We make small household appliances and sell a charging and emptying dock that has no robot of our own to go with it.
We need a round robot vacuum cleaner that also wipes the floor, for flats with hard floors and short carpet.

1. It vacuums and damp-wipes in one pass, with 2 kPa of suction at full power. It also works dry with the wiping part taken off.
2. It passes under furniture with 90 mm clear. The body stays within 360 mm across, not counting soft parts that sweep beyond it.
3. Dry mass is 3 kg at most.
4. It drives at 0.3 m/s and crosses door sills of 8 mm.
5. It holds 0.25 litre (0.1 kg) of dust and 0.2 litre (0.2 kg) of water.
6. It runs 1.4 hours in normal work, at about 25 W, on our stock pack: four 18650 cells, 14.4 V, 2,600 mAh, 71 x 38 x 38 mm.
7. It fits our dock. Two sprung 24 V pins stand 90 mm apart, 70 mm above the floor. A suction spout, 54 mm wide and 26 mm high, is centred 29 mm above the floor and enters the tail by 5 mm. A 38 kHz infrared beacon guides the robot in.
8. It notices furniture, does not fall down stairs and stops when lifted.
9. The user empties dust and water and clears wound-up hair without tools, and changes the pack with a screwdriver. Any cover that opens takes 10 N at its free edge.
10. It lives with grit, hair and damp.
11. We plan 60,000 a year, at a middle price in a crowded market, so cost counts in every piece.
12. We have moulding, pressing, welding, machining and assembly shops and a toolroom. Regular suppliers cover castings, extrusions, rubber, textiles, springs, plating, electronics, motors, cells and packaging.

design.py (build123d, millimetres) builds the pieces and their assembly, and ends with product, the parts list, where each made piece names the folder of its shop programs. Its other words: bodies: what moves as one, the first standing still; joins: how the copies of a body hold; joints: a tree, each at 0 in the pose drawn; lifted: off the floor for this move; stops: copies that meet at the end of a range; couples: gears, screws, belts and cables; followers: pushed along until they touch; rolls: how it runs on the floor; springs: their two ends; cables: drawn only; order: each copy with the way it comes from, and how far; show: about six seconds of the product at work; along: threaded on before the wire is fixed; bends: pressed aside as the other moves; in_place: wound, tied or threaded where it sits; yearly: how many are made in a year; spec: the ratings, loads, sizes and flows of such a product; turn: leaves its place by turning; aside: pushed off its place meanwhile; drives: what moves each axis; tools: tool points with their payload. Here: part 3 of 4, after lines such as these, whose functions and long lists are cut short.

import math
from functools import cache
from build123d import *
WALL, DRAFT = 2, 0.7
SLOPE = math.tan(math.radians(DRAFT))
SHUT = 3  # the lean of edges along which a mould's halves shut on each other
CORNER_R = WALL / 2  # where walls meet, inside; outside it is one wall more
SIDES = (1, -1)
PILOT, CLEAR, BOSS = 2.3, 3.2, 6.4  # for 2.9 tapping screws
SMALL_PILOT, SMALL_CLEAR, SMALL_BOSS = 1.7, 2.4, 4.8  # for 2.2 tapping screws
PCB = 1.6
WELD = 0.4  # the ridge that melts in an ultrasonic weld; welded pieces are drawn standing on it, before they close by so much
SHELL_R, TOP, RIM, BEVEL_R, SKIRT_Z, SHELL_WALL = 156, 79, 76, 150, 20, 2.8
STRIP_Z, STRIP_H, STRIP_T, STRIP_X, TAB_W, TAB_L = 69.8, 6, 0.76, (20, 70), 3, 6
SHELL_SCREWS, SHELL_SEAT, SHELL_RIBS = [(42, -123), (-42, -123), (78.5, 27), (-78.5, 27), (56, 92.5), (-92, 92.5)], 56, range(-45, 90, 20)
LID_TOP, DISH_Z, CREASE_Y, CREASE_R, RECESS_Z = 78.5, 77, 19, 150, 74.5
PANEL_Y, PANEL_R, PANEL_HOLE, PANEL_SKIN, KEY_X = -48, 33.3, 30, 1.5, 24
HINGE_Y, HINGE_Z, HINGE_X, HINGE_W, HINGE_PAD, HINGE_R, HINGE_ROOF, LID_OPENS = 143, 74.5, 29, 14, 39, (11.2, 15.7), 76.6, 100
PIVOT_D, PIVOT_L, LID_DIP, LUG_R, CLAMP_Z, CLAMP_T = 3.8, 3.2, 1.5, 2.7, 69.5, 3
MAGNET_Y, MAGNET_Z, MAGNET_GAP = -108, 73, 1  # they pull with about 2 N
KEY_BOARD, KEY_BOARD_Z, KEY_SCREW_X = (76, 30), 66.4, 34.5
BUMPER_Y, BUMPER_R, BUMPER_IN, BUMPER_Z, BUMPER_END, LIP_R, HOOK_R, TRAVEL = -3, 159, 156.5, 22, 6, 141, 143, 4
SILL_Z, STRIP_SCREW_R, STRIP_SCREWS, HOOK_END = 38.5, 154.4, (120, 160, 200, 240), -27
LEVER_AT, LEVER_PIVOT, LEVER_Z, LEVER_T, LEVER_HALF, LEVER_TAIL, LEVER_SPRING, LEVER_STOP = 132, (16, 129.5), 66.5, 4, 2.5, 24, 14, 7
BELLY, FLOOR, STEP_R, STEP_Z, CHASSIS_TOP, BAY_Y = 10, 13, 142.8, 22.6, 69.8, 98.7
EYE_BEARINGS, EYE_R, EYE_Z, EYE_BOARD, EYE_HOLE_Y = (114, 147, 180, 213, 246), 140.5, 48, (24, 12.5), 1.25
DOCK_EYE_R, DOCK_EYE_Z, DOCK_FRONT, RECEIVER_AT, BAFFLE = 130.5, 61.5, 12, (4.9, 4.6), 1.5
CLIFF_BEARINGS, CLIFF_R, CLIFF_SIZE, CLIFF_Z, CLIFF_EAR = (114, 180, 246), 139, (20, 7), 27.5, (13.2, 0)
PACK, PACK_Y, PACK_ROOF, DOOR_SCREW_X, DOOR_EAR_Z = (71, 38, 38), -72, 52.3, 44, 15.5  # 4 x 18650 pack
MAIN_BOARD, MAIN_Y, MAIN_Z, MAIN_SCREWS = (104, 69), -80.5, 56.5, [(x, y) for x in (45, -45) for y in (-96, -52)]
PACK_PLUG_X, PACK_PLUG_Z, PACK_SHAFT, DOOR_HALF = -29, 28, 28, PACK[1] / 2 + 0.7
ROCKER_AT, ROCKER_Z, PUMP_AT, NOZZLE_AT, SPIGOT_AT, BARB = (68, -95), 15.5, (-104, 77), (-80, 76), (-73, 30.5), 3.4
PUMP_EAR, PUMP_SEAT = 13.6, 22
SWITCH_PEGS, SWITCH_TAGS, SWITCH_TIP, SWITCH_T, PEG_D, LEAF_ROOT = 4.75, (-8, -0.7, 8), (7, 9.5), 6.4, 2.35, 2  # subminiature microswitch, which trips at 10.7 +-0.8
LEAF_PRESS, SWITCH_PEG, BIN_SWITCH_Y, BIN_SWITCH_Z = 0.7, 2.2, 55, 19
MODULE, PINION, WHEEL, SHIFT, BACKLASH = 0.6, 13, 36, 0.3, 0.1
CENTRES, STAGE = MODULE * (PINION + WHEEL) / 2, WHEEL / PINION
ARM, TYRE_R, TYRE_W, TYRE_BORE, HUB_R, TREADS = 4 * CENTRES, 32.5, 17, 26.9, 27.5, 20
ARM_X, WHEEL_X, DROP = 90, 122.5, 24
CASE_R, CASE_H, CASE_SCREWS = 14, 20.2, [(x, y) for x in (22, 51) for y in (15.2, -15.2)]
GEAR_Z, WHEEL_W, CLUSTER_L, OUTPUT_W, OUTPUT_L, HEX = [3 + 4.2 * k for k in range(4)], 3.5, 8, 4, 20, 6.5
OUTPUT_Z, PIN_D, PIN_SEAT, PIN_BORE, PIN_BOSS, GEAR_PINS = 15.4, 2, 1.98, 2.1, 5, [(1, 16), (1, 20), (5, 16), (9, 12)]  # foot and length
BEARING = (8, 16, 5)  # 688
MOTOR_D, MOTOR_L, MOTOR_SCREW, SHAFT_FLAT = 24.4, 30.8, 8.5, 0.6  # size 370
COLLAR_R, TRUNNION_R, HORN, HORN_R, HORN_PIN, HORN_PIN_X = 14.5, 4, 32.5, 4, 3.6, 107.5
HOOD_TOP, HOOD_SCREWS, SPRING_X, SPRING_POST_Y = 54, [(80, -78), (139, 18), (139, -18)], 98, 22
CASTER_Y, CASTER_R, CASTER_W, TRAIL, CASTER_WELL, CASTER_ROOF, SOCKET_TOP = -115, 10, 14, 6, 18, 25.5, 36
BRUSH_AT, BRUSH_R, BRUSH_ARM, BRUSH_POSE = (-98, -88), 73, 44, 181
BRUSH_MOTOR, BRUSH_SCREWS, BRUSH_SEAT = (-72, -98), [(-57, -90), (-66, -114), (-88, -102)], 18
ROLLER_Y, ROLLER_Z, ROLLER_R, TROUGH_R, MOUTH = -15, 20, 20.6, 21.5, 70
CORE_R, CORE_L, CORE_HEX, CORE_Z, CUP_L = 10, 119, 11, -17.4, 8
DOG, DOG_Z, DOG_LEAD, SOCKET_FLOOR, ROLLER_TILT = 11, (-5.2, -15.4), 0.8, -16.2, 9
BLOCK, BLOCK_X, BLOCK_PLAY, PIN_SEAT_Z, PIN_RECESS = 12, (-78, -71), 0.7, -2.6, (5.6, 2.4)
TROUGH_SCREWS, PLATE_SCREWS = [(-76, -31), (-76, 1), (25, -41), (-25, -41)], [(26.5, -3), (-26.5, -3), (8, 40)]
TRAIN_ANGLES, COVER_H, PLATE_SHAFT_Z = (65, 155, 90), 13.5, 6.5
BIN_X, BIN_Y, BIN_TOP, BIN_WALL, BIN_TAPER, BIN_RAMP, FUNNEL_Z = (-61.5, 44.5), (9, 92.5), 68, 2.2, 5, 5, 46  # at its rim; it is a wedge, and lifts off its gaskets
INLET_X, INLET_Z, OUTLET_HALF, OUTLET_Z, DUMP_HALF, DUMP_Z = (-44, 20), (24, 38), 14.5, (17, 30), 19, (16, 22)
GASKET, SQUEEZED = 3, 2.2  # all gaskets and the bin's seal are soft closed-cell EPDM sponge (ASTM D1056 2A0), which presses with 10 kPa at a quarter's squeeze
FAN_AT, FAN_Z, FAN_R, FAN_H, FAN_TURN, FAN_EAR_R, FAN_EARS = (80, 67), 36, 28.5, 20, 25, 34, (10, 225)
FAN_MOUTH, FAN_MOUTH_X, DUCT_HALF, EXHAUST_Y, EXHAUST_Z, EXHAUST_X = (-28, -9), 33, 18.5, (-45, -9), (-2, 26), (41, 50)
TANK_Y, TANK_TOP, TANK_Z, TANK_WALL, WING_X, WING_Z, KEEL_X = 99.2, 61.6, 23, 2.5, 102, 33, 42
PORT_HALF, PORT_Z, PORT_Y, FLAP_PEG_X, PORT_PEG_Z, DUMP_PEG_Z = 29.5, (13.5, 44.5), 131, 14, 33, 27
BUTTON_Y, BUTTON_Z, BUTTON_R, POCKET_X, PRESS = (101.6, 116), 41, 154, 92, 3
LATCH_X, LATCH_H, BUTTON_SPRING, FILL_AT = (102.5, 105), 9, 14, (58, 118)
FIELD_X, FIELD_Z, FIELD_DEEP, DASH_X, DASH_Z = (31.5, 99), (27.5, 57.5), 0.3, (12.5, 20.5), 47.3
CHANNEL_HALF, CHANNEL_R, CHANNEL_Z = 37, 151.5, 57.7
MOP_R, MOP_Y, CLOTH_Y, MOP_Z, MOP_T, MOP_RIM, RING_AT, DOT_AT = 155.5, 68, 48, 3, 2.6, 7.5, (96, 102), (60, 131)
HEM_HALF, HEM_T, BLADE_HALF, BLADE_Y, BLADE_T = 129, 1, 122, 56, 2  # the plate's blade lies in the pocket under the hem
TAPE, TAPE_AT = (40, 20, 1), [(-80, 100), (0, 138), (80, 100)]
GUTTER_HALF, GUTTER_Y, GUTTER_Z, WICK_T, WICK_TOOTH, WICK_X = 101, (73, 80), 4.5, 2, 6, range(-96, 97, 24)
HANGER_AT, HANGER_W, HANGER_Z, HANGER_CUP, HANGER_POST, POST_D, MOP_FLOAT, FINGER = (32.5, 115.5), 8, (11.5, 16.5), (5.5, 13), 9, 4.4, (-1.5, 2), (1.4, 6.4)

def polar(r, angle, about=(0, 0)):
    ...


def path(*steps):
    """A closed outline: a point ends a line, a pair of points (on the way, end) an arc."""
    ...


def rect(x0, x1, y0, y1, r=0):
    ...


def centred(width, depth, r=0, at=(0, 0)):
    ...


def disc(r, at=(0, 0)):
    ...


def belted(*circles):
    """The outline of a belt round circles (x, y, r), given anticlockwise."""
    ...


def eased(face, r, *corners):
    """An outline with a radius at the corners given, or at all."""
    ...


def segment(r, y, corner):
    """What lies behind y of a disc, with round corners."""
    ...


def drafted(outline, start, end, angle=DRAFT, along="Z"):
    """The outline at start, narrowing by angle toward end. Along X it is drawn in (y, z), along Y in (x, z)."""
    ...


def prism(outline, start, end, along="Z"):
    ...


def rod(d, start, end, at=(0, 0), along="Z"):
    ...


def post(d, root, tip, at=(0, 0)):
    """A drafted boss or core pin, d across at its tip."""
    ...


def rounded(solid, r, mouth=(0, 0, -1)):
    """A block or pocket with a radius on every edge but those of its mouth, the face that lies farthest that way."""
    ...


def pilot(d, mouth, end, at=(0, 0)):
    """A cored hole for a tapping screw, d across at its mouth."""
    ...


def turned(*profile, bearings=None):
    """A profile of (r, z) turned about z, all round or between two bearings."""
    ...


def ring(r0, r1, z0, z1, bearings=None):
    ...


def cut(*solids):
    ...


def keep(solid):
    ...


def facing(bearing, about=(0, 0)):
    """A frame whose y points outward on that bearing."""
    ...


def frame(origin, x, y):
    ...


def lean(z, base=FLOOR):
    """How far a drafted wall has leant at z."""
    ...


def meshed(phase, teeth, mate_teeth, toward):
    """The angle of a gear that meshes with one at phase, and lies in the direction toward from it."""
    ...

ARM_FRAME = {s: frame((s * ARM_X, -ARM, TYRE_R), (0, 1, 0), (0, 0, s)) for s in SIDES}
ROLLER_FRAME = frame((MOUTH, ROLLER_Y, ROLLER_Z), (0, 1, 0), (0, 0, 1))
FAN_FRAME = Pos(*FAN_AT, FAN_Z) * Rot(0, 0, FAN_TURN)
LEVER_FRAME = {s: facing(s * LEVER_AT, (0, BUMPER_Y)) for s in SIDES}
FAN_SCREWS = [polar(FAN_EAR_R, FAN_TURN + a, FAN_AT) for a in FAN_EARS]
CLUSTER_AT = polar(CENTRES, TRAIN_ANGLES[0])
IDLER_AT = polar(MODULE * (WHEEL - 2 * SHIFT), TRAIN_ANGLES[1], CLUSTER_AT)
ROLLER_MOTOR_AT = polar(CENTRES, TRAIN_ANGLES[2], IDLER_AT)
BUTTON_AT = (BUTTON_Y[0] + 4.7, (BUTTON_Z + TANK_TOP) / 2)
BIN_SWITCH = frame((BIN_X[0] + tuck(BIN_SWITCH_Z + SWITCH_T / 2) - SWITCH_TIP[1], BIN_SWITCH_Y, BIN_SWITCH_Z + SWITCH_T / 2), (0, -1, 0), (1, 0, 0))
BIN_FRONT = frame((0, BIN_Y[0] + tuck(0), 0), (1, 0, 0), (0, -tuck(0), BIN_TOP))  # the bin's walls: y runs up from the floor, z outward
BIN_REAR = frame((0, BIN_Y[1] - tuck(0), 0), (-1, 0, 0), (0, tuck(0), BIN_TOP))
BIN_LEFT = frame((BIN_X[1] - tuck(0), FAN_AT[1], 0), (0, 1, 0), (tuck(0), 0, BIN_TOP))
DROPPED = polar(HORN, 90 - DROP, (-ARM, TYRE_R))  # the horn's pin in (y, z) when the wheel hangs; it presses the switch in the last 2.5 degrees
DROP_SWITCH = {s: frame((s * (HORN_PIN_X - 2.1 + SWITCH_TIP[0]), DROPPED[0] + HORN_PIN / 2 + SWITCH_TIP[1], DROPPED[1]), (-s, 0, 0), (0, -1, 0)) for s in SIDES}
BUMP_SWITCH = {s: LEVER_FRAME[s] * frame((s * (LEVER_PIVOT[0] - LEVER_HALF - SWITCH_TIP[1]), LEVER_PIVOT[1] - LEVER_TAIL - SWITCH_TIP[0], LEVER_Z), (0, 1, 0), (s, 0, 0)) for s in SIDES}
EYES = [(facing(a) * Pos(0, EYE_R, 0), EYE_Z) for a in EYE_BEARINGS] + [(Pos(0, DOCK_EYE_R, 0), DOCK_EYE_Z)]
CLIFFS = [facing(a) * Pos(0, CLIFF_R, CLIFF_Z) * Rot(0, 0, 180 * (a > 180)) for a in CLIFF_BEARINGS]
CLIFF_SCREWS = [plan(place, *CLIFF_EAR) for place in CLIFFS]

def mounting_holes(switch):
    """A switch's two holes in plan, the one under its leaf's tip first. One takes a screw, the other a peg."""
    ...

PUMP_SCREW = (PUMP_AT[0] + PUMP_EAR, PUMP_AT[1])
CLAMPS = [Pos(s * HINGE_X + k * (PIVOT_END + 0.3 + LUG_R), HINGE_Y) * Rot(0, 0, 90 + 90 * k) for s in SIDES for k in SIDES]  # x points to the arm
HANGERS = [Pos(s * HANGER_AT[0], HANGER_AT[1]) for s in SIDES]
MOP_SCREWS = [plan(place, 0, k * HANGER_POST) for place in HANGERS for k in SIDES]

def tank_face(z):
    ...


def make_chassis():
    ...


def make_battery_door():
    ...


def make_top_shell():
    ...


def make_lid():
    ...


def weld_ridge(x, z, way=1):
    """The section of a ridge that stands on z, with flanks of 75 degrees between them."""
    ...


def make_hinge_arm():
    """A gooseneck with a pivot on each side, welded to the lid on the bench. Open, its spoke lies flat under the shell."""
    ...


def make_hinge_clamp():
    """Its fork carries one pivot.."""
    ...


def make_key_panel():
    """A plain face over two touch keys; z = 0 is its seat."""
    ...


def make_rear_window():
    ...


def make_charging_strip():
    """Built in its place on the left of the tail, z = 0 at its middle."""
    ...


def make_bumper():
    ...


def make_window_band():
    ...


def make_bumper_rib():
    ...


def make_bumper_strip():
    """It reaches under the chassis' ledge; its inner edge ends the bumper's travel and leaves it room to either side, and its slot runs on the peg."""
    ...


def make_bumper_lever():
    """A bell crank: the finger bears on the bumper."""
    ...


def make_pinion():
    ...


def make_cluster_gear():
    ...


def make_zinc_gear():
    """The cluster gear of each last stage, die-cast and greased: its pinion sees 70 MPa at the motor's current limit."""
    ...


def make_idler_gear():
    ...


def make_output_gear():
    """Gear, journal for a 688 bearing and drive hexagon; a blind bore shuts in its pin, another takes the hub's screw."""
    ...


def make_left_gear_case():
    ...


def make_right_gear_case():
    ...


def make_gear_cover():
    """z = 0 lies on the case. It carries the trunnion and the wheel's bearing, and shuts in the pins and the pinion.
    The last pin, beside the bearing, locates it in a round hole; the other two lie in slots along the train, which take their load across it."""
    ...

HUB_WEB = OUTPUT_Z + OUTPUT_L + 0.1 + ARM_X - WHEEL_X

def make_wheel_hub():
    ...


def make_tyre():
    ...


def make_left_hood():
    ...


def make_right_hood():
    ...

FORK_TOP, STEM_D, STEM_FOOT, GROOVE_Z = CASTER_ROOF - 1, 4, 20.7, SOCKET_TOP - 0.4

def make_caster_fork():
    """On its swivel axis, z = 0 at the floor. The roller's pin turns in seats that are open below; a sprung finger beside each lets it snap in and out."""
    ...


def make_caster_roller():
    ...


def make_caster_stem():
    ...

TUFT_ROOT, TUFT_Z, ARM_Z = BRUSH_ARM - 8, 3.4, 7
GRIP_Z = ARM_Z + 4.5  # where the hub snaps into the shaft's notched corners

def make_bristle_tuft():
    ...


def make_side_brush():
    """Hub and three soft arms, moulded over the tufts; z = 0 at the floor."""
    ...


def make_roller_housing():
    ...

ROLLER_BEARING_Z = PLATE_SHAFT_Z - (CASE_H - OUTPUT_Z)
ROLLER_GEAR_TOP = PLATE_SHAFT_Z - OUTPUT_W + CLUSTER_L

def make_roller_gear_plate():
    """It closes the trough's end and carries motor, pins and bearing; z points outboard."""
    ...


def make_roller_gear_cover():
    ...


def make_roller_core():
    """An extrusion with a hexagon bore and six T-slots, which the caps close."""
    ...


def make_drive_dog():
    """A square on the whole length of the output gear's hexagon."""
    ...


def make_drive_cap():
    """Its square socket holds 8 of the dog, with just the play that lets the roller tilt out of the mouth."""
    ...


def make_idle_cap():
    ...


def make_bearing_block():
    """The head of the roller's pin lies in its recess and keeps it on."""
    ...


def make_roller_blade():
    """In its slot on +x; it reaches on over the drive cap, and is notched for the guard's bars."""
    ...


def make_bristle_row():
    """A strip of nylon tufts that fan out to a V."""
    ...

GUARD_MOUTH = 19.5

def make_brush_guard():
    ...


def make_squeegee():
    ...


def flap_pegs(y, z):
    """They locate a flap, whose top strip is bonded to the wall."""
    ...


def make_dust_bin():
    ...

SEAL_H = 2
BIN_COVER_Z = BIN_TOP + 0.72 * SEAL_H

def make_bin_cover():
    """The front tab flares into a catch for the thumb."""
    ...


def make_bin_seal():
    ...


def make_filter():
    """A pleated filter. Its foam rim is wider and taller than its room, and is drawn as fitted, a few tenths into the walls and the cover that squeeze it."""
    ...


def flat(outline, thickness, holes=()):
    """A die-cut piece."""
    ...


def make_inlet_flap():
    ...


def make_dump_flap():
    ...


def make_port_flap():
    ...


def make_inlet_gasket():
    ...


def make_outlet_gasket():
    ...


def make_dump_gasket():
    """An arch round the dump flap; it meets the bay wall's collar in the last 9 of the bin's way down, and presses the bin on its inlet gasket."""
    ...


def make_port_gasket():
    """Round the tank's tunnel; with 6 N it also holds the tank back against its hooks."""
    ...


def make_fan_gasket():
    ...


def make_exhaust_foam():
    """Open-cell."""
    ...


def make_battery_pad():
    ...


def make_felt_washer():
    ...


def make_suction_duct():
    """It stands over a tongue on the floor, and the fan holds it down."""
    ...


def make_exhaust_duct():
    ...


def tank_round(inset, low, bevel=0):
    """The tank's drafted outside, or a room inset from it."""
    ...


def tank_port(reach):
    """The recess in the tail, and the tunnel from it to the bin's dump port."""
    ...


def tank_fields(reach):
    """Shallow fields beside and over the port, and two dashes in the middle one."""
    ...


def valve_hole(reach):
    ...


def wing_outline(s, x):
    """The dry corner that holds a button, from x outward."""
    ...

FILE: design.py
def tank_undersides():
    """Corings that open downward: under the buttons, and in the keel."""
    half, step = PORT_HALF + WALL, PORT_Y - WALL
    keel = lambda s: path(*[(s * x, y) for x, y in ((DUMP_HALF + 6, TANK_Y + 2.8), (KEEL_X - WALL, TANK_Y + 2.8), (KEEL_X - WALL, 148), (half, 150), (half, step), (DUMP_HALF + 6, step))])
    corings = [*[drafted(wing_outline(s, POCKET_X), BUTTON_Z - WALL, TANK_Z - 1, -DRAFT) for s in SIDES], *[drafted(keel(s), BELLY - 1, TANK_Z) for s in SIDES],
               prism(rect(-DUMP_HALF - 4, DUMP_HALF + 4, TANK_Y + 2.8, step), BELLY - 1, DUMP_Z[0] - 3.1)]
    return [rounded(coring, CORNER_R) for coring in corings]


def hinge_channel(grow, start, end=200):
    """The trough in the tank's top that the lid's hinge arms and the dock board hang in, inside (0) or outside.."""
    floor, top, half = CHANNEL_Z - grow, TANK_TOP + (3 if grow == 0 else 0), CHANNEL_HALF + 0.4 * grow
    return prism(path((-half, floor), (half, floor), (half + top - floor, top), (floor - top - half, top)), start, end, "Y") & drafted(disc(CHANNEL_R + 0.8 * grow), floor, top, -2)


def tank_rooms():
    """What opens upward: the water room round the port's hump, the notch for the cover's trough, and the buttons' pockets with a slot for each hook."""
    hump = rounded(drafted(rect(-PORT_HALF - WALL, PORT_HALF + WALL, PORT_Y - WALL, 170), PORT_Z[1] + TANK_WALL, 0, -DRAFT), CORNER_R + WALL)
    water = (tank_round(TANK_WALL, TANK_Z + TANK_WALL, 3) & drafted(centred(2 * (POCKET_X - 1.7), 400), TANK_TOP + 1, 0)) - hump
    pocket = lambda outline, z=BUTTON_Z: drafted(outline, z, TANK_TOP + 1, -DRAFT)
    seat = lambda s: rounded(pocket(rect(s * (POCKET_X - 5), s * 125, *BUTTON_Y)), CORNER_R, (0, 0, 1)) & pocket(rect(s * POCKET_X, s * 130, 0, 200))  # its back stays flat, as the button's stop
    pockets = lambda s: [seat(s), rounded(pocket(path((s * POCKET_X, BUTTON_Y[1] + 1.8), (s * 98, BUTTON_Y[1] + 1.8), (s * POCKET_X, 122.8))), CORNER_R, (0, 0, 1)),
                         pocket(rect(s * (LATCH_X[0] - PRESS - 0.4), s * LATCH_X[1], TANK_Y - 1, BUTTON_Y[0] + 1), BUTTON_AT[1] - LATCH_H / 2 - 0.3)]
    return [rounded(water, TANK_WALL / 2, (0, 0, 1)), hinge_channel(WALL, TANK_Y - 1, TANK_Y + 3), *pockets(1), *pockets(-1)]


@cache
def make_tank():
    with BuildPart() as tank:
        # Body with a bevelled foot, a keel round the port and two wings
        add(tank_round(0, BELLY))
        foot = SHELL_R - lean(TANK_TOP, TANK_Z) - 4
        beside_keel = turned((0, 0), (foot + 10, 0), (foot + 10, TANK_Z + 10), (foot, TANK_Z), (0, TANK_Z)) - drafted(centred(2 * KEEL_X, 400), TANK_Z + 5, -1)
        cut(beside_keel.solid().fillet(CORNER_R, beside_keel.edges().filter_by(Axis.Y).filter_by_position(Axis.Z, TANK_Z - 0.1, TANK_Z + 0.1)),
            prism(centred(400, 400), 0, WING_Z) - drafted(centred(2 * WING_X, 402), WING_Z + 1, -1))
        cut(*tank_rooms(), *tank_undersides(), *tank_port(160), *tank_fields(160), valve_hole(TANK_Y - 1))
        # Pegs for the flap; posts with a shoulder that guide the mop's hangers, and pegs for their springs
        root = TANK_Z + 0.5
        add([*flap_pegs(PORT_Y, PORT_PEG_Z), *[post(d, root, z, at) for at in MOP_SCREWS for d, z in ((POST_D, BELLY), (POST_D + 1.4, HANGER_Z[1] + MOP_FLOAT[1]))],
             *[place * post(3.6, root, TANK_Z - 3) for place in HANGERS]])
        cut(*[pilot(SMALL_PILOT, BELLY, TANK_Z, at) for at in MOP_SCREWS])
    return tank.part


@cache
def tank_ridge():
    """All round the water room, and down through the trough."""
    y, x, r, half, floor = TANK_Y + TANK_WALL / 2, POCKET_X - 0.85, SHELL_R - TANK_WALL / 2 - FIELD_DEEP / 2, CHANNEL_HALF + 0.4 * WALL, CHANNEL_Z - WALL
    section = lambda middle, z=TANK_TOP: [*weld_ridge(middle, z, -1), (middle + WELD, z + 0.3), (middle - WELD, z + 0.3)]
    stations = [(s * reach, z) for s in (-1, 1) for reach, z in ((half, floor), (half + TANK_TOP - floor, TANK_TOP), (x + WELD, TANK_TOP))[::s]]
    turn = math.degrees(math.asin(x / r)) + 0.1
    return [Solid.make_loft([(Plane.YZ.offset(at) * path(*section(y, z))).outer_wire() for at, z in stations], ruled=True), turned(*section(r), bearings=(-turn, turn)),
            *[prism(path(*section(s * x)), y - 0.2, math.sqrt(r * r - x * x) + 0.2, "Y") for s in SIDES]]


@cache
def make_tank_cover():
    """A tongue locates it, a ridge welds it, and the filler lies in a dip."""
    top = TANK_TOP + WALL
    tongue = lambda inset: prism(eased((segment(SHELL_R - inset, TANK_Y + inset, 2) & centred(2 * (POCKET_X + 0.8 - inset), 400)).face(), TANK_WALL / 2), TANK_TOP - 2, TANK_TOP)
    dip = lambda grow: Pos(*FILL_AT) * belted((0, 0, 10.5 + grow), (16, 0, 6 + grow))
    with BuildPart() as cover:
        add([prism(segment(SHELL_R, TANK_Y, 0.5), TANK_TOP, top), tongue(TANK_WALL + 0.15) - tongue(TANK_WALL + 1.4), prism(dip(WALL), TANK_TOP - 1.6, TANK_TOP), hinge_channel(WALL, TANK_Y)])
        roots = cover.edges().filter_by(Axis.Y).filter_by_position(Axis.Z, TANK_TOP - 0.1, TANK_TOP + 0.1).filter_by_position(Axis.X, -CHANNEL_HALF - 7, CHANNEL_HALF + 7)
        fillet(roots.sort_by(SortBy.LENGTH)[-2:], WALL)
        add(tank_ridge())
        cut(prism(dip(0), top - 1.6, top), rod(14, TANK_TOP - 2, top, FILL_AT), rounded(hinge_channel(0, TANK_Y - 3), CORNER_R, (0, 0, 1)))
    return cover.part


@cache
def make_filler_plug():
    """With a bead under the cover, a tab to pull, and a pinhole that lets air in.."""
    with BuildPart() as plug:
        with BuildSketch(Plane.XZ):
            Polygon((0.5, 1.4), (0.5, 0), (5.3, 0), (5.5, -5), (6.6, -5), (7.8, -2.7), (7.3, -2.1), (7.3, 0), (10, 0), (10, 1.4), align=None)
        revolve()
        add(prism(rect(8, 16, -4, 4, 2), 0, 1.4))
    return plug.part


@cache
def make_tank_valve():
    """A bought slit valve in a grommet, drawn as the spigot holds it open.."""
    with BuildPart() as valve:
        with BuildSketch(Plane.XZ):
            Polygon((2.4, -0.7), (5, -0.7), (5, 0), (3.7, 0), (3.7, 2.6), (4.2, 2.7), (3.4, 4.5), (2.6, 9), (1.8, 9), (1.8, 0), align=None)
        revolve()
    return valve.part


@cache
def make_water_spigot():
    """z = 0 is the face of its flange."""
    with BuildPart() as spigot:
        with BuildSketch(Plane.XZ):
            Polygon((0.7, -7), (1.45, -7), (BARB / 2, -5.8), (BARB / 2 + 0.05, -1.5), (4, -1.5), (4, 0), (2.45, 0), (2.45, 2.3), (2.05, 2.3), (1.9, 13.5), (1.55, 14.5), (0.85, 14.5), (0.7, 0), align=None)
        revolve()
    return spigot.part


BUTTON_BACK = POCKET_X + PRESS
LATCH_Y = BAY_Y - 2.9 + lean(BUTTON_AT[1] - LATCH_H / 2, BELLY) - 0.3  # with the 0.5 to the shell's edge, the hooks have 0.8 to fall in


@cache
def make_tank_button():
    """The left one in its place, z = 0 at its middle; turned over it is the right one."""
    (y0, y1), half, (x0, x1) = BUTTON_Y, (TANK_TOP - BUTTON_Z) / 2 - 0.1, LATCH_X
    with BuildPart() as button:
        add(drafted(rect(y0 + 0.1, y1 - 0.1, -half, half, 1), BUTTON_BACK, 125, DRAFT, "X"))
        keep(rod(2 * BUTTON_R, -20, 20) + (rod(2 * BUTTON_R + 3, -20, 20) & prism(rect(0, 200, y1 - 3, y1), -20, 20)))  # the ridge for the finger
        cut(rounded(drafted(rect(y0 + 1.7, y1 - 1.7, 1.6 - half, half - 1.6), BUTTON_BACK, 125, DRAFT, "X") & rod(2 * BUTTON_R - 3.4, -20, 20), 0.8, (-1, 0, 0)))
        # Seat and peg for the spring, and the hook with its lead-in
        seat, inside = POCKET_X + BUTTON_SPRING, rod(2 * BUTTON_R - 2, -20, 20)
        add([drafted(rect(y0 + 1, y1 - 1, -0.6, 0.6), seat, 115, -DRAFT, "X") & inside, drafted(disc(1.7, (BUTTON_AT[0], 0)), seat - 3, 115, -DRAFT, "X") & inside,
             prism(path((x0, y0 + 1), (x0, LATCH_Y - 4.5), (x0 + 1.5, LATCH_Y - 4.5), (x1 + 2.3, LATCH_Y - 0.6), (x1 + 2.3, LATCH_Y), (x1, LATCH_Y), (x1, y0 + 1)), -5, 5) & drafted(rect(0, 200, -LATCH_H / 2, LATCH_H / 2), x0, 110, DRAFT, "X")])
    return button.part


@cache
def make_mop_hanger():
    """It slides on two posts of the tank, a spring in its cup presses it down, and the mop plate clips to it.."""
    low, high = HANGER_Z
    with BuildPart() as hanger:
        add(drafted(centred(HANGER_W, 2 * HANGER_POST + 7.2, 3), high, low))
        cut(*[rod(POST_D + 0.45, low, high, (0, s * HANGER_POST)) for s in SIDES], post(HANGER_CUP[0], high, HANGER_CUP[1]), rod(3.3, low, high))
    return hanger.part


def beside_hangers(*profile):
    """A profile in (x, z), x counted from a hanger's side, on both sides of both hangers; a finger and the window under its barb taper alike."""
    return [place * (prism(path(*[(s * (HANGER_W / 2 + x), z) for x, z in profile]), -10, 10, "Y") & drafted(centred(40, FINGER[1]), MOP_Z, TANK_Z, SHUT)) for place in HANGERS for s in SIDES]


def mop_undersides():
    """Recesses for the tapes, and a window under each barb."""
    catch = HANGER_Z[1]
    return [*[prism(centred(TAPE[0] + 1, TAPE[1] + 1, 0, at), MOP_Z, MOP_Z + TAPE[2]) for at in TAPE_AT],
            *beside_hangers((0.28, MOP_Z), (0.03, catch), (-0.6, catch + 0.6), (-1.2, catch + 0.6), (-2, MOP_Z))]


def mop_blade(grow, rear):
    return drafted(rect(-BLADE_HALF - grow, BLADE_HALF + grow, BLADE_Y - grow, rear, 4 + grow), MOP_Z, MOP_Z + BLADE_T + max(0, grow - 0.3), 25)

@cache
def make_mop_plate():
    top, catch, (y0, y1) = MOP_Z + MOP_T, HANGER_Z[1], GUTTER_Y
    with BuildPart() as plate:
        add([drafted(segment(MOP_R, MOP_Y, 12), MOP_Z, MOP_RIM, 25), mop_blade(0, MOP_Y + 10)])
        cut(drafted(segment(MOP_R - 4.6, MOP_Y + 4.6, 8), top, top + 2.5, -35))
        for s in SIDES:
            add([Pos(s * RING_AT[0], RING_AT[1]) * ring(2.2, 3.5, top - 1, MOP_RIM), rod(3, top - 1, top + 1, (s * DOT_AT[0], DOT_AT[1]))])
        # The gutter under the nozzle, with a slot for each tooth of the wick
        add(prism(rect(-GUTTER_HALF - 1.4, GUTTER_HALF + 1.4, y0 - 2.2, y1 + 1.4), top - 1, MOP_RIM))
        cut(prism(rect(-GUTTER_HALF, GUTTER_HALF, y0, y1), GUTTER_Z, MOP_RIM), *[prism(rect(x - WICK_TOOTH / 2, x + WICK_TOOTH / 2, y1 - 0.85 * WICK_T, y1), MOP_Z, GUTTER_Z) for x in WICK_X])
        # For each hanger a seat, a pilot and two fingers; these go on with 9 N, and their 45 degree backs let go at 15
        add([place * solid for place in HANGERS for solid in (drafted(centred(1.8, 9), top - 1, HANGER_Z[0]), turned((0, top - 1), (1.6, top - 1), (1.5, catch - 2), (0.9, catch - 1), (0, catch - 1)))])
        add(beside_hangers((0, top - 1), (-0.6, catch + 0.6), (0.5, catch + 2.7), (FINGER[0] - 0.2, catch + 2.7), (FINGER[0] + 0.5, top - 1)))
        cut(*mop_undersides())
    return plate.part


def make_mop_wick():
    """A comb that lies in the gutter."""
    return flat(rect(1 - GUTTER_HALF, GUTTER_HALF - 1, GUTTER_Z, MOP_RIM) + [rect(x - WICK_TOOTH / 2, x + WICK_TOOTH / 2, MOP_Z - 0.3, GUTTER_Z + 1) for x in WICK_X], WICK_T)


def make_mop_cloth():
    return flat(segment(SHELL_R, CLOTH_Y, 18) & rect(-136, 136, 0, 200), MOP_Z)


def hem_form(grow):
    """What the hem lies on: the cloth, and the blade with its play."""
    return prism(centred(2 * HEM_HALF + 20, 60, 0, (0, BLADE_Y)), 0, MOP_Z + grow) + mop_blade(0.3 + grow, MOP_Y + 16)


@cache
def make_mop_hem():
    """Sewn to the cloth along its front and its ends, it makes a pocket that opens to the rear."""
    with BuildPart() as hem:
        add(hem_form(HEM_T))
        cut(hem_form(0))
        keep(prism(rect(-HEM_HALF, HEM_HALF, CLOTH_Y + 3, MOP_Y - 0.2), 0, MOP_RIM))
    return hem.part


def make_hook_tape():
    return flat(centred(*TAPE[:2]), TAPE[2])


# Boards and springs


def make_main_board():
    return flat(centred(*MAIN_BOARD, 3), PCB, [disc(CLEAR / 2, (x, y - MAIN_Y)) for x, y in MAIN_SCREWS])


def make_key_board():
    return flat(centred(*KEY_BOARD, 2), PCB, [disc(SMALL_CLEAR / 2, (s * KEY_SCREW_X, 0)) for s in SIDES])


def infrared_outline():
    """About its screw, looking to +y; the notch sits on a rib."""
    half, back, front = EYE_BOARD[0] / 2, -EYE_BOARD[1] / 2 - EYE_HOLE_Y, EYE_BOARD[1] / 2 - EYE_HOLE_Y
    return [(-half, back), (-1, back), (-1, back + 1.8), (1, back + 1.8), (1, back), (half, back), (half, front), (-half, front)]


def make_infrared_board():
    return flat(path(*infrared_outline()), PCB, [disc(CLEAR / 2)])


def make_dock_board():
    """About its screw; the notch takes the baffle's foot."""
    half, back, notch = EYE_BOARD[0] / 2, -EYE_BOARD[1] / 2 - EYE_HOLE_Y, BAFFLE / 2
    return flat(rect(-half, half, back, DOCK_FRONT, 1) - rect(-notch, notch, DOCK_FRONT - 2.2, DOCK_FRONT), PCB, [disc(CLEAR / 2)])


# wire, outside, fitted length
WHEEL_COIL = (0.8, 6.5, ARM + SPRING_POST_Y - 4.1)
LEVER_COIL, BUTTON_COIL = (0.45, 5, LEVER_SPRING), (0.5, 5.6, BUTTON_SPRING)
MOP_COIL = (0.4, 5, TANK_Z - HANGER_CUP[1])


def coil(wire, outside, length):
    return flat(disc(outside / 2), length, [disc(outside / 2 - wire)])


def make_wheel_spring():
    return coil(*WHEEL_COIL)


def make_lever_spring():
    return coil(*LEVER_COIL)


def make_button_spring():
    return coil(*BUTTON_COIL)


def make_mop_spring():
    return coil(*MOP_COIL)


# Bought parts


def built(*solids, less=()):
    with BuildPart() as piece:
        add(solids)
        if less:
            cut(*less)
    return piece.part


def cross_recess(head, high):
    return [prism(centred(w, d), high * 0.45, high) for w, d in ((head * 0.5, head * 0.12), (head * 0.12, head * 0.5))]


@cache
def make_tapping_screw(d, length, flange=0):
    head, high = {2.2: (4.2, 1.83), 2.9: (5.5, 2.41)}[d]
    rim = [(flange / 2, 0), (flange / 2, 0.6), (head / 2, 0.6)] if flange else [(head / 2, 0)]
    return built(turned((0, -length), (0.1 * d, -length), (d / 2, 0.8 * d - length), (d / 2, 0), *rim, (head / 2, 0.58 * high), (0.33 * head, high), (0, high)), less=cross_recess(head, high))


@cache
def make_machine_screw(d, length):
    head, high = {2.5: (5, 2.1), 3: (5.6, 2.4)}[d]
    return built(turned((0, -length), (0.38 * d, -length), (d / 2, 0.12 * d - length), (d / 2, 0), (head / 2, 0), (head / 2, 0.45 * high), (0.29 * head, high), (0, high)), less=cross_recess(head, high))


@cache
def make_pin(d, length):
    return built(turned((0, 0), (0.4 * d, 0), (d / 2, 0.1 * d), (d / 2, length - 0.1 * d), (0.4 * d, length), (0, length)))


def make_knurled_pin(length, start, end):
    """3 mm, with a straight knurl. Its crests stand 0.1 higher than drawn and cut into the plastic"""
    return built(make_pin(3, length), *[Rot(0, 0, 30 * k) * prism(path((1.3, -0.4), (1.525, -0.05), (1.525, 0.05), (1.3, 0.4)), start, end) for k in range(12)])


def make_roller_pin():
    """Its tip is at z = 0."""
    return built(make_knurled_pin(12.3, 0.4, 6), turned((0, 12), (2.5, 12), (2.5, 13.2), (2, 13.7), (0, 13.7)))


def make_inner_ring():
    return built(ring(BEARING[0] / 2, 5.3, 0, BEARING[2]))


def make_outer_ring():
    return built(ring(5.5, BEARING[1] / 2, 0, BEARING[2]))


def make_caster_ring():
    """An O-ring, stretched into the stem's groove; it squeezes through the socket when the caster is pulled."""
    return built(turned((1.38, 0.3), (1.58, 0.1), ((2.38, 0.5), (1.58, 0.9)), (1.38, 0.7)))  # pressed flat where it grips the stem


def make_magnet():
    return built(rod(6, 0, 2))


def make_motor():
    """Size 370: face at z = 0, two M3 holes, two solder tags at the tail."""
    r, tail = MOTOR_D / 2, -MOTOR_L
    return built(turned((1.03, tail - 1.5), (3.2, tail - 1.5), (3.2, tail), (r, tail), (r, -0.8), (r - 0.8, 0), (3.2, 0), (3.2, 1.7), (1.03, 1.7)),
                 *[prism(centred(2, 0.5, 0, (0, s * 9)), tail - 2, tail) for s in SIDES], less=[rod(3, -3.5, 0, (s * MOTOR_SCREW, 0)) for s in SIDES])


def make_motor_shaft(tail, seat):
    """The flat drives the pinion, and its end is the pinion's shoulder."""
    return built(rod(PIN_D, -MOTOR_L - tail, 11), less=[prism(rect(SHAFT_FLAT, 2, -2, 2), seat, 11)])


def make_hall_board():
    """The encoder's board, soldered to the motor's tags, with two Hall cells and a keyed socket."""
    back = -MOTOR_L - 2
    return built(ring(3.5, 11.5, back - 1.2, back), prism(centred(3.5, 12, 0, (-8.3, 0)), back - 5.2, back - 1), *[prism(centred(2.9, 1.6, 0, polar(5.5, a)), back - 2.3, back - 1) for a in (-45, 45)])


def make_magnet_disc():
    return built(ring(PIN_D / 2 - 0.02, 6, -MOTOR_L - 7.5, -MOTOR_L - 5))


def make_microswitch():
    half = SWITCH_T / 2
    return built(prism(rect(-9.9, 9.9, -2.9, 7.3), -half, half), prism(rect(-3.5, -1.5, 7, 8.1), -1.3, 1.3), *[prism(rect(x - 0.25, x + 0.25, -6.2, -2), -1, 1) for x in SWITCH_TAGS],
                 less=[*[rod(PEG_D, -4, 4, (s * SWITCH_PEGS, 0)) for s in SIDES], prism(rect(-8, -7.7, LEAF_ROOT, 8), -1.8, 1.8)])


def make_switch_leaf():
    """The switch's sprung lever is pressed 1.2 past its trip."""
    x, y = SWITCH_TIP[0], SWITCH_TIP[1] + LEAF_PRESS
    return built(prism(path((-8, LEAF_ROOT), (-7.7, LEAF_ROOT), (-7.7, 8.1), (x - 1.5, y - 1.2), ((x, y - 0.3), (x + 1.5, y - 1.2)), (x + 1.7, y - 0.9), ((x, y), (x - 1.7, y - 0.9)), (-8, 8.4)), -1.8, 1.8))


def make_touch_pad():
    """Conductive foam between the board's electrode and the panel, drawn squeezed."""
    return built(rod(7, 0, DISH_Z - PANEL_SKIN + 0.1 - KEY_BOARD_Z - PCB))


def make_rocker():
    """KCD1 size; its two barbs snap behind the wall."""
    barbs = [prism(path((s * 9.5, -WALL), (s * 10.1, -WALL), (s * 9.5, -7)), -3, 3, "Y") for s in SIDES]
    return built(prism(centred(21, 15), 0, 2), prism(centred(19, 12.7), -11, 0), *barbs, *[prism(centred(0.8, 4.8, 0, (s * 3.5, 0)), -17.1, -11) for s in SIDES],
                 prism(path((-8.3, 2), (8.3, 2), (8.3, 5.09), (-8.3, 3.08)), -5, 5, "Y"))


def make_cliff_sensor():
    """A reflective infrared module with a flange, an ear and a keyed socket."""
    w, d = CLIFF_SIZE
    return built(drafted(centred(w - 0.3, d - 0.3), 0, -8), prism(centred(w + 2, d + 2), 0, 1.5), rod(5.6, 0, 1.5, CLIFF_EAR), prism(centred(8, 4.5), 1.5, 6),
                 less=[rod(SMALL_CLEAR, 0, 1.5, CLIFF_EAR), *[rod(4, -8, -6.5, (s * 4.5, 0)) for s in SIDES]])


def make_battery():
    length, width, high = PACK
    socket = prism(centred(12, 8, 0, (PACK_PLUG_X, -width / 2 - 3.5)), PACK_PLUG_Z - FLOOR - 6, PACK_PLUG_Z - FLOOR)
    return built(prism(rect(-width / 2, width / 2, 0, high, 9), -length / 2, length / 2, "X"), socket)


PUMP_H, PUMP_PORT, HOSE_D, HOSE_BEND, HOSE_TOP = 34, 5, (3, 5), 11.5, 65


def make_pump():
    ear = PUMP_SEAT - FLOOR
    return built(rod(20.4, 0.3, PUMP_H), prism(belted((0, 0, 5), (PUMP_EAR, 0, 3)), ear, ear + WALL), *[rod(BARB, PUMP_H, PUMP_H + 5, (0, s * PUMP_PORT)) for s in SIDES],
                 less=[rod(SMALL_CLEAR, 0, PUMP_H, (PUMP_EAR, 0)), *[rod(1.8, PUMP_H - 2, PUMP_H + 5, (0, s * PUMP_PORT)) for s in SIDES]])


def hose(*corners):
    with BuildPart() as tube:
        with BuildLine() as way:
            FilletPolyline(*corners, radius=HOSE_BEND)
        with BuildSketch(Plane(corners[0], z_dir=Vector(corners[1]) - Vector(corners[0]))):
            Circle(HOSE_D[1] / 2)
            Circle(HOSE_D[0] / 2, mode=Mode.SUBTRACT)
        sweep(path=way.line)
    return tube.part


def make_suction_hose():
    (x, z), (px, py) = SPIGOT_AT, (PUMP_AT[0], PUMP_AT[1] - PUMP_PORT)
    return hose((x, BAY_Y - 4.7, z), (x, py, z), (x, py, HOSE_TOP), (px, py, HOSE_TOP), (px, py, FLOOR + PUMP_H + 0.3))


def make_drip_hose():
    port = (PUMP_AT[0], PUMP_AT[1] + PUMP_PORT)
    return hose((*port, FLOOR + PUMP_H + 0.3), (*port, HOSE_TOP), (*NOZZLE_AT, HOSE_TOP), (*NOZZLE_AT, FLOOR + 1.5))


def make_brush_drive():
    """Gearbox with three ears and an upright motor, about its output; z = 0 is its seat."""
    local = lambda at: (at[0] - BRUSH_AT[0], at[1] - BRUSH_AT[1])
    motor, ears = local(BRUSH_MOTOR), [local(at) for at in BRUSH_SCREWS]
    return built(rod(16.6, 0, 9), prism(belted((0, 0, 6.8), (*motor, 6.8)), 0, 9), rod(28, 0, 9, motor), rod(MOTOR_D, 9, 25, motor), rod(6, 25, 26.5, motor),
                 *[prism(belted((*at, 3), (*motor, 4)), 0, WALL) for at in ears], less=[rod(6.1, 0, 7.5), *[rod(SMALL_CLEAR, 0, WALL, at) for at in ears]])


BRUSH_SHAFT_END = ARM_Z + 2.5 - BRUSH_SEAT


def make_brush_shaft():
    return built(rod(6, -2, 7.4), drafted(centred(5.1, 5.1), -2, BRUSH_SHAFT_END), less=[ring(2.9, 5, GRIP_Z - 0.6 - BRUSH_SEAT, GRIP_Z + 0.6 - BRUSH_SEAT)])


def make_fan_case():
    """Volute with its inlet below and its mouth toward +x, two ears, motor and driver board on top."""
    (y0, y1), skin, floor = FAN_MOUTH, 1.4, 2.4
    with BuildPart() as fan:
        add([rod(2 * FAN_R, 0, FAN_H), prism(rect(0, FAN_MOUTH_X, y0, y1), 0, FAN_H), *[Rot(0, 0, a) * prism(belted((20, 0, 5), (FAN_EAR_R, 0, 4)), 2, 4) for a in FAN_EARS],
             post(38, FAN_H, FAN_H + 7), prism(centred(26, 26, 5), FAN_H + 7, FAN_H + 8.2), prism(centred(5, 10, 0, (-9, 0)), FAN_H + 8, FAN_H + 12.5), rod(8, FAN_H + 8, FAN_H + 10)])
        cut(rod(2 * (FAN_R - skin), floor, FAN_H - skin), prism(rect(0, FAN_MOUTH_X, y0 + skin, y1 - skin), floor, FAN_H - skin), rod(24, 0, floor), rod(3.06, 10, FAN_H + 9),
            *[rod(CLEAR, 0, 5, polar(FAN_EAR_R, a)) for a in FAN_EARS])
    return fan.part


def make_impeller():
    blade = path(polar(11, 0), (polar(17, -20), polar(23, -32)), polar(23, -30), (polar(17, -17), polar(11, 4)))
    return built(rod(46, 12, 13.2), ring(12, 23.1, 3, 4), rod(8, 7, FAN_H - 1.5), rod(3, 7, FAN_H + 8.9), *[Rot(0, 0, 40 * k) * prism(blade, 3.5, 12.5) for k in range(9)])


# Assembly

FLIP = Rot(180, 0, 0)
ARM_PHASES = [0]
for _ in range(4):
    ARM_PHASES.append(meshed(ARM_PHASES[-1], PINION, WHEEL, 0))
CLUSTER_PHASE = meshed(0, WHEEL, PINION, TRAIN_ANGLES[0])
IDLER_PHASE = meshed(CLUSTER_PHASE, WHEEL, WHEEL, TRAIN_ANGLES[1])
PINION_PHASE = meshed(IDLER_PHASE, WHEEL, PINION, TRAIN_ANGLES[2])
BUMPER, CASTER, BRUSH = Pos(0, BUMPER_Y), Pos(0, CASTER_Y), Pos(*BRUSH_AT) * Rot(0, 0, BRUSH_POSE)
CORE, ROLLER_MOTOR = ROLLER_FRAME * Pos(0, 0, CORE_Z), ROLLER_FRAME * Pos(*ROLLER_MOTOR_AT)
SPRING_Z = TYRE_R + HORN


def on_wall(y, leaning=0):
    """For a sheet drawn in (x, z), its back at y where it passes the floor's level."""
    return frame((0, y - leaning * SLOPE * FLOOR, 0), (1, 0, 0), (0, leaning * SLOPE, 1))


def rearward(x, y, z):
    return frame((x, y, z), (1, 0, 0), (0, 0, -1))


def outboard(s, x, y, z):
    return frame((s * x, y, z), (0, 1, 0), (0, 0, s))


def gear_pin(s, k):
    foot, length = GEAR_PINS[k - 1]
    return ARM_FRAME[s] * Pos(CENTRES * k, 0, foot) * make_pin(PIN_D, length)


def axle(s, z):
    return ARM_FRAME[s] * Pos(ARM, 0, z) * Rot(0, 0, ARM_PHASES[4])


if __name__ == "__main__":
    screw, small_screw, switch_screw, flange_screw = make_tapping_screw(2.9, 9.5), make_tapping_screw(2.2, 6.5), make_tapping_screw(2.2, 13), make_tapping_screw(2.2, 6.5, 7)
    motor, microswitch, inner_ring, outer_ring = make_motor(), make_microswitch(), make_inner_ring(), make_outer_ring()
    assembly = Compound(children=[
        Location() * make_chassis(),  # Chassis-1
        Location() * make_top_shell(),  # Top shell-1
        *[Pos(*at, SHELL_SEAT - WALL) * FLIP * screw for at in SHELL_SCREWS],  # Shell screw
        Location() * make_lid(),  # Lid-1
        *[outboard(1, s * HINGE_X, HINGE_Y, HINGE_Z) * make_hinge_arm() for s in SIDES],  # Hinge arm
        *[place * Pos(0, 0, CLAMP_Z) * make_hinge_clamp() for place in CLAMPS],  # Hinge clamp
        *[place * Pos(0, 0, CLAMP_Z - CLAMP_T) * FLIP * make_tapping_screw(2.2, 9.5) for place in CLAMPS],  # Clamp screw
        *[Pos(0, MAGNET_Y, z) * make_magnet() for z in (MAGNET_Z, MAGNET_Z - MAGNET_GAP - 2)],  # Magnet
        Pos(0, PANEL_Y, RECESS_Z) * make_key_panel(),  # Key panel-1
        Location() * make_rear_window(),  # Rear window-1
        *[Pos(0, 0, STRIP_Z) * Rot(0, 90 - 90 * s, 0) * make_charging_strip() for s in SIDES],  # Charging strip
        BUMPER * make_bumper(),  # Bumper-1
        BUMPER * make_window_band(),  # Window band-1
        BUMPER * make_bumper_rib(),  # Bumper rib-1
        BUMPER * make_bumper_strip(),  # Bumper strip-1
        *[facing(a, (0, BUMPER_Y)) * Pos(0, STRIP_SCREW_R, BUMPER_Z - WALL) * FLIP * small_screw for a in STRIP_SCREWS],  # Strip screw
        *[LEVER_FRAME[s] * Pos(s * LEVER_PIVOT[0], LEVER_PIVOT[1], LEVER_Z) * Rot(0, 90 - 90 * s, 0) * make_bumper_lever() for s in SIDES],  # Bumper lever
        *[LEVER_FRAME[s] * Pos(s * LEVER_PIVOT[0], LEVER_PIVOT[1], LEVER_Z - LEVER_T / 2 - 0.1) * FLIP * flange_screw for s in SIDES],  # Lever screw
        *[LEVER_FRAME[s] * rearward(0, LEVER_PIVOT[1] - LEVER_HALF - LEVER_SPRING, LEVER_Z) * make_lever_spring() for s in SIDES],  # Lever spring
        *[BUMP_SWITCH[s] * microswitch for s in SIDES],  # Bumper switch
        *[Pos(*mounting_holes(BUMP_SWITCH[s])[0], LEVER_Z - SWITCH_T / 2) * FLIP * switch_screw for s in SIDES],  # Switch screw
        ARM_FRAME[1] * make_left_gear_case(),  # Left gear case-1
        ARM_FRAME[-1] * make_right_gear_case(),  # Right gear case-1
        *[ARM_FRAME[s] * Pos(0, 0, CASE_H) * make_gear_cover() for s in SIDES],  # Gear cover
        *[ARM_FRAME[s] * Pos(*at, CASE_H + WALL) * small_screw for s in SIDES for at in CASE_SCREWS],  # Case screw
        *[ARM_FRAME[s] * Rot(0, 0, 90) * motor for s in SIDES],  # Wheel motor
        *[ARM_FRAME[s] * make_motor_shaft(8, GEAR_Z[0] - 0.5) for s in SIDES],  # Wheel motor shaft
        *[ARM_FRAME[s] * make_hall_board() for s in SIDES],  # Encoder board
        *[ARM_FRAME[s] * make_magnet_disc() for s in SIDES],  # Encoder disc
        *[ARM_FRAME[s] * Pos(0, k * MOTOR_SCREW, WALL) * make_machine_screw(3, 5) for s in SIDES for k in SIDES],  # Motor screw
        *[ARM_FRAME[s] * Pos(0, 0, GEAR_Z[0] - 0.5) * make_pinion() for s in SIDES],  # Pinion
        *[gear_pin(s, k) for s in SIDES for k in (1, 3)],  # Gear pin
        *[gear_pin(s, 2) for s in SIDES],  # Long gear pin
        *[gear_pin(s, 4) for s in SIDES],  # Short gear pin
        *[ARM_FRAME[s] * Pos(CENTRES * k, 0, GEAR_Z[k - 1]) * Rot(0, 0, ARM_PHASES[k]) * make_cluster_gear() for s in SIDES for k in (1, 2)],  # Cluster gear
        *[ARM_FRAME[s] * Pos(CENTRES * 3, 0, GEAR_Z[2]) * Rot(0, 0, ARM_PHASES[3]) * make_zinc_gear() for s in SIDES],  # Zinc gear
        *[axle(s, OUTPUT_Z) * make_output_gear() for s in SIDES],  # Output gear
        *[axle(s, CASE_H) * inner_ring for s in SIDES],  # Bearing inner ring
        *[axle(s, CASE_H) * outer_ring for s in SIDES],  # Bearing outer ring
        *[axle(s, WHEEL_X - ARM_X) * make_wheel_hub() for s in SIDES],  # Wheel hub
        *[axle(s, WHEEL_X - ARM_X) * make_tyre() for s in SIDES],  # Tyre
        *[axle(s, WHEEL_X - ARM_X + HUB_WEB + WALL) * screw for s in SIDES],  # Hub screw
        Location() * make_left_hood(),  # Left hood-1
        Location() * make_right_hood(),  # Right hood-1
        *[Pos(s * x, y, TYRE_R + WALL) * screw for s in SIDES for x, y in HOOD_SCREWS],  # Hood screw
        *[rearward(s * SPRING_X, SPRING_POST_Y - 2.2 - WHEEL_COIL[2], SPRING_Z) * make_wheel_spring() for s in SIDES],  # Wheel spring
        *[Pos(s * SPRING_X, SPRING_POST_Y, SPRING_Z + 3.5) * flange_screw for s in SIDES],  # Spring screw
        *[DROP_SWITCH[s] * microswitch for s in SIDES],  # Drop switch
        *[Pos(*mounting_holes(DROP_SWITCH[s])[1], DROPPED[1] + SWITCH_T / 2) * switch_screw for s in SIDES],  # Switch screw
        CASTER * make_caster_fork(),  # Caster fork-1
        CASTER * make_caster_stem(),  # Caster stem-1
        CASTER * Pos(0, 0, GROOVE_Z + 0.2) * make_caster_ring(),  # Caster ring-1
        CASTER * outboard(1, 0, TRAIL, CASTER_R) * make_caster_roller(),  # Caster roller-1
        CASTER * outboard(1, -10, TRAIL, CASTER_R) * make_knurled_pin(20, 13, 16.5),  # Caster pin-1
        Pos(*BRUSH_AT, BRUSH_SEAT) * make_brush_drive(),  # Brush gearmotor-1
        BRUSH * Pos(0, 0, BRUSH_SEAT) * make_brush_shaft(),  # Brush shaft-1
        *[Pos(*at, BRUSH_SEAT + WALL) * small_screw for at in BRUSH_SCREWS],  # Gearmotor screw
        BRUSH * Pos(0, 0, BRUSH_SEAT - 2) * make_felt_washer(),  # Felt washer-1
        BRUSH * make_side_brush(),  # Side brush-1
        *[BRUSH * Rot(0, 0, 120 * k) * make_bristle_tuft() for k in range(3)],  # Bristle tuft
        Location() * make_roller_housing(),  # Roller housing-1
        *[Pos(*at, BELLY) * FLIP * screw for at in TROUGH_SCREWS],  # Housing screw
        ROLLER_FRAME * make_roller_gear_plate(),  # Roller gear plate-1
        ROLLER_FRAME * make_roller_gear_cover(),  # Roller gear cover-1
        *[ROLLER_FRAME * Pos(*at, 2 * WALL) * make_tapping_screw(2.2, 9.5) for at in PLATE_SCREWS],  # Plate screw
        ROLLER_MOTOR * motor,  # Roller motor-1
        ROLLER_MOTOR * Rot(0, 0, PINION_PHASE) * make_motor_shaft(1.5, ROLLER_GEAR_TOP - 4),  # Roller motor shaft-1
        *[ROLLER_MOTOR * Pos(k * MOTOR_SCREW, 0, WALL) * make_machine_screw(3, 5) for k in SIDES],  # Motor screw
        ROLLER_MOTOR * Pos(0, 0, ROLLER_GEAR_TOP - 4) * Rot(0, 0, PINION_PHASE) * make_pinion(),  # Pinion-3
        ROLLER_FRAME * Pos(*IDLER_AT, ROLLER_GEAR_TOP - WHEEL_W) * Rot(0, 0, IDLER_PHASE) * make_idler_gear(),  # Idler gear-1
        ROLLER_FRAME * Pos(*CLUSTER_AT, ROLLER_GEAR_TOP) * Rot(0, 0, CLUSTER_PHASE) * FLIP * make_zinc_gear(),  # Zinc gear-3
        ROLLER_FRAME * Pos(0, 0, PLATE_SHAFT_Z) * FLIP * make_output_gear(),  # Output gear-3
        *[ROLLER_FRAME * Pos(*at, z) * make_pin(PIN_D, 12) for at, z in ((IDLER_AT, 0), (CLUSTER_AT, 0), ((0, 0), COVER_H - 13))],  # Roller gear pin
        ROLLER_FRAME * Pos(0, 0, ROLLER_BEARING_Z) * FLIP * inner_ring,  # Bearing inner ring-3
        ROLLER_FRAME * Pos(0, 0, ROLLER_BEARING_Z) * FLIP * outer_ring,  # Bearing outer ring-3
        ROLLER_FRAME * make_drive_dog(),  # Drive dog-1
        ROLLER_FRAME * Pos(0, 0, DOG_Z[1]) * FLIP * screw,  # Dog screw-1
        CORE * make_roller_core(),  # Roller core-1
        CORE * make_drive_cap(),  # Drive cap-1
        CORE * Pos(0, 0, -CORE_L) * FLIP * make_idle_cap(),  # Idle cap-1
        CORE * Pos(0, 0, -PIN_SEAT_Z - CORE_L) * FLIP * make_roller_pin(),  # Roller pin-1
        *[CORE * Rot(0, 0, 120 * k) * make_roller_blade() for k in range(3)],  # Roller blade
        *[CORE * Rot(0, 0, 120 * k + 60) * make_bristle_row() for k in range(3)],  # Bristle row
        ROLLER_FRAME * Pos(0, 0, BLOCK_X[0] - MOUTH) * make_bearing_block(),  # Bearing block-1
        Location() * make_brush_guard(),  # Brush guard-1
        on_wall(ROLLER_Y + GUARD_MOUTH) * make_squeegee(),  # Squeegee-1
        BIN_FRONT * Pos(0, 0, SQUEEZED - GASKET) * make_inlet_gasket(),  # Inlet gasket-1
        Location() * make_dust_bin(),  # Dust bin-1
        Location() * make_bin_cover(),  # Bin cover-1
        Pos(0, 0, BIN_COVER_Z - SEAL_H) * make_bin_seal(),  # Bin seal-1
        Location() * make_filter(),  # Filter-1
        BIN_FRONT * Pos(0, 0, -BIN_WALL - 0.5) * make_inlet_flap(),  # Inlet flap-1
        BIN_REAR * make_dump_flap(),  # Dump flap-1
        BIN_REAR * make_dump_gasket(),  # Dump gasket-1
        BIN_SWITCH * microswitch,  # Bin switch-1
        Pos(*mounting_holes(BIN_SWITCH)[0], BIN_SWITCH_Z + SWITCH_T) * switch_screw,  # Switch screw-5
        *[place * make_switch_leaf() for place in (*BUMP_SWITCH.values(), *DROP_SWITCH.values(), BIN_SWITCH)],  # Switch leaf
        Location() * make_suction_duct(),  # Suction duct-1
        BIN_LEFT * Pos(0, 0, SQUEEZED - GASKET) * make_outlet_gasket(),  # Outlet gasket-1
        Pos(*FAN_AT, FAN_Z - SQUEEZED) * make_fan_gasket(),  # Fan gasket-1
        FAN_FRAME * make_fan_case(),  # Fan-1
        FAN_FRAME * make_impeller(),  # Impeller-1
        *[Pos(*at, FAN_Z + 4) * screw for at in FAN_SCREWS],  # Fan screw
        FAN_FRAME * make_exhaust_duct(),  # Exhaust duct-1
        FAN_FRAME * outboard(1, EXHAUST_X[0] + 0.5, sum(EXHAUST_Y) / 2, sum(EXHAUST_Z) / 2) * make_exhaust_foam(),  # Exhaust foam-1
        Location() * make_tank(),  # Tank-1
        Pos(0, 0, WELD) * make_tank_cover(),  # Tank cover-1
        Pos(*FILL_AT, TANK_TOP + WELD + WALL - 1.6) * make_filler_plug(),  # Filler plug-1
        rearward(SPIGOT_AT[0], tank_face(SPIGOT_AT[1]), SPIGOT_AT[1]) * make_tank_valve(),  # Tank valve-1
        on_wall(PORT_Y + 1) * make_port_flap(),  # Port flap-1
        on_wall(tank_face(FLOOR), -1) * make_port_gasket(),  # Port gasket-1

        *[Pos(0, 0, BUTTON_AT[1]) * Rot(0, 90 - 90 * s, 0) * make_tank_button() for s in SIDES],  # Tank button
        *[outboard(s, POCKET_X, *BUTTON_AT) * make_button_spring() for s in SIDES],  # Button spring
        *[place * make_mop_hanger() for place in HANGERS],  # Mop hanger
        *[place * Pos(0, 0, TANK_Z - MOP_COIL[2]) * make_mop_spring() for place in HANGERS],  # Mop spring
        *[Pos(*at, BELLY) * FLIP * flange_screw for at in MOP_SCREWS],  # Mop screw
        Location() * make_mop_plate(),  # Mop plate-1
        on_wall(GUTTER_Y[1] + 0.1) * make_mop_wick(),  # Mop wick-1
        *[Pos(*at, MOP_Z) * make_hook_tape() for at in TAPE_AT],  # Hook tape
        Location() * make_mop_cloth(),  # Mop cloth-1
        Location() * make_mop_hem(),  # Mop hem-1
        rearward(SPIGOT_AT[0], BAY_Y - 2.9 + lean(SPIGOT_AT[1] - 4, BELLY), SPIGOT_AT[1]) * make_water_spigot(),  # Water spigot-1
        Pos(*PUMP_AT, FLOOR) * make_pump(),  # Pump-1
        Pos(*PUMP_SCREW, PUMP_SEAT + WALL) * small_screw,  # Pump screw-1
        Location() * make_suction_hose(),  # Suction hose-1
        Location() * make_drip_hose(),  # Drip hose-1
        Pos(0, PACK_Y, FLOOR) * make_battery(),  # Battery-1
        Pos(0, PACK_Y, PACK_ROOF - 2) * make_battery_pad(),  # Battery pad-1
        Pos(0, PACK_Y, BELLY) * make_battery_door(),  # Battery door-1
        *[Pos(s * DOOR_SCREW_X, PACK_Y, DOOR_EAR_Z - WALL) * FLIP * screw for s in SIDES],  # Door screw
        Pos(*ROCKER_AT, ROCKER_Z) * FLIP * make_rocker(),  # Power switch-1
        *[place * make_cliff_sensor() for place in CLIFFS],  # Cliff sensor
        *[Pos(*at, CLIFF_Z + 1.5) * small_screw for at in CLIFF_SCREWS],  # Cliff sensor screw
        Pos(0, MAIN_Y, MAIN_Z) * make_main_board(),  # Main board-1
        *[Pos(*at, MAIN_Z + PCB) * screw for at in MAIN_SCREWS],  # Main board screw
        Pos(0, PANEL_Y, KEY_BOARD_Z) * make_key_board(),  # Key board-1
        *[Pos(s * KEY_X, PANEL_Y, KEY_BOARD_Z + PCB) * make_touch_pad() for s in SIDES],  # Touch pad
        *[Pos(s * KEY_SCREW_X, PANEL_Y, KEY_BOARD_Z) * FLIP * small_screw for s in SIDES],  # Key board screw
        *[place * Pos(0, 0, z) * make_infrared_board() for place, z in EYES[:-1]],  # Infrared board
        Pos(0, DOCK_EYE_R, DOCK_EYE_Z) * make_dock_board(),  # Dock board-1
        *[place * Pos(0, 0, z) * FLIP * screw for place, z in EYES],  # Infrared board screw
    ])


# The product

UP, DOWN, LEFT, RIGHT, BACK, FRONT = [0, 0, 1], [0, 0, -1], [1, 0, 0], [-1, 0, 0], [0, 1, 0], [0, -1, 0]
GREY, BLACK, WHITE, SMOKE, RUBBER = "#70737b plastic", "#222326 plastic", "#ece9df plastic", "#12162e plastic", "black rubber"
HANDS = {1: "left", -1: "right"}


def copies(name, *numbers):
    """Names of copies: 1 to n, or first to last."""
    first, last = numbers if len(numbers) > 1 else (1, *numbers)
    return [f"{name}-{k}" for k in range(first, last + 1)]


def ones(*names):
    return [f"{name}-1" for name in names]


def point(place, x=0, y=0, z=0):
    return [round(v, 3) for v in (place * Pos(x, y, z)).position]


def way(place, x, y, z):
    return [round(a - b, 3) for a, b in zip(point(place, x, y, z), point(place))]


def made(material, finish, *names, **more):
    return {name: {"folder": name.lower().replace(" ", "_"), "material": material, "finish": finish, **more} for name in names}


def bought(what, *names, **more):
    return {name: {"bought": what, **more} for name in names}


def put(names, source, travel=40):
    return {"put": [names] if isinstance(names, str) else names, "from": source, "travel": travel}


def group(name, first, *steps):
    return {"group": name, "steps": [{"put": [first] if isinstance(first, str) else first}, *steps]}


def hinge(name, on, at, axis, **more):
    return {"name": name, "type": "hinge", "on": on, "moves": name, "at": at, "axis": axis, **more}


def slide(name, on, at, axis, travel, **more):
    return {"name": name, "type": "slide", "on": on, "moves": name, "at": at, "axis": axis, "range": [0, travel], **more}


def mesh(follows, drive, ratio, *between):
    return {"follows": follows, "drive": drive, "ratio": ratio, "between": list(between)}
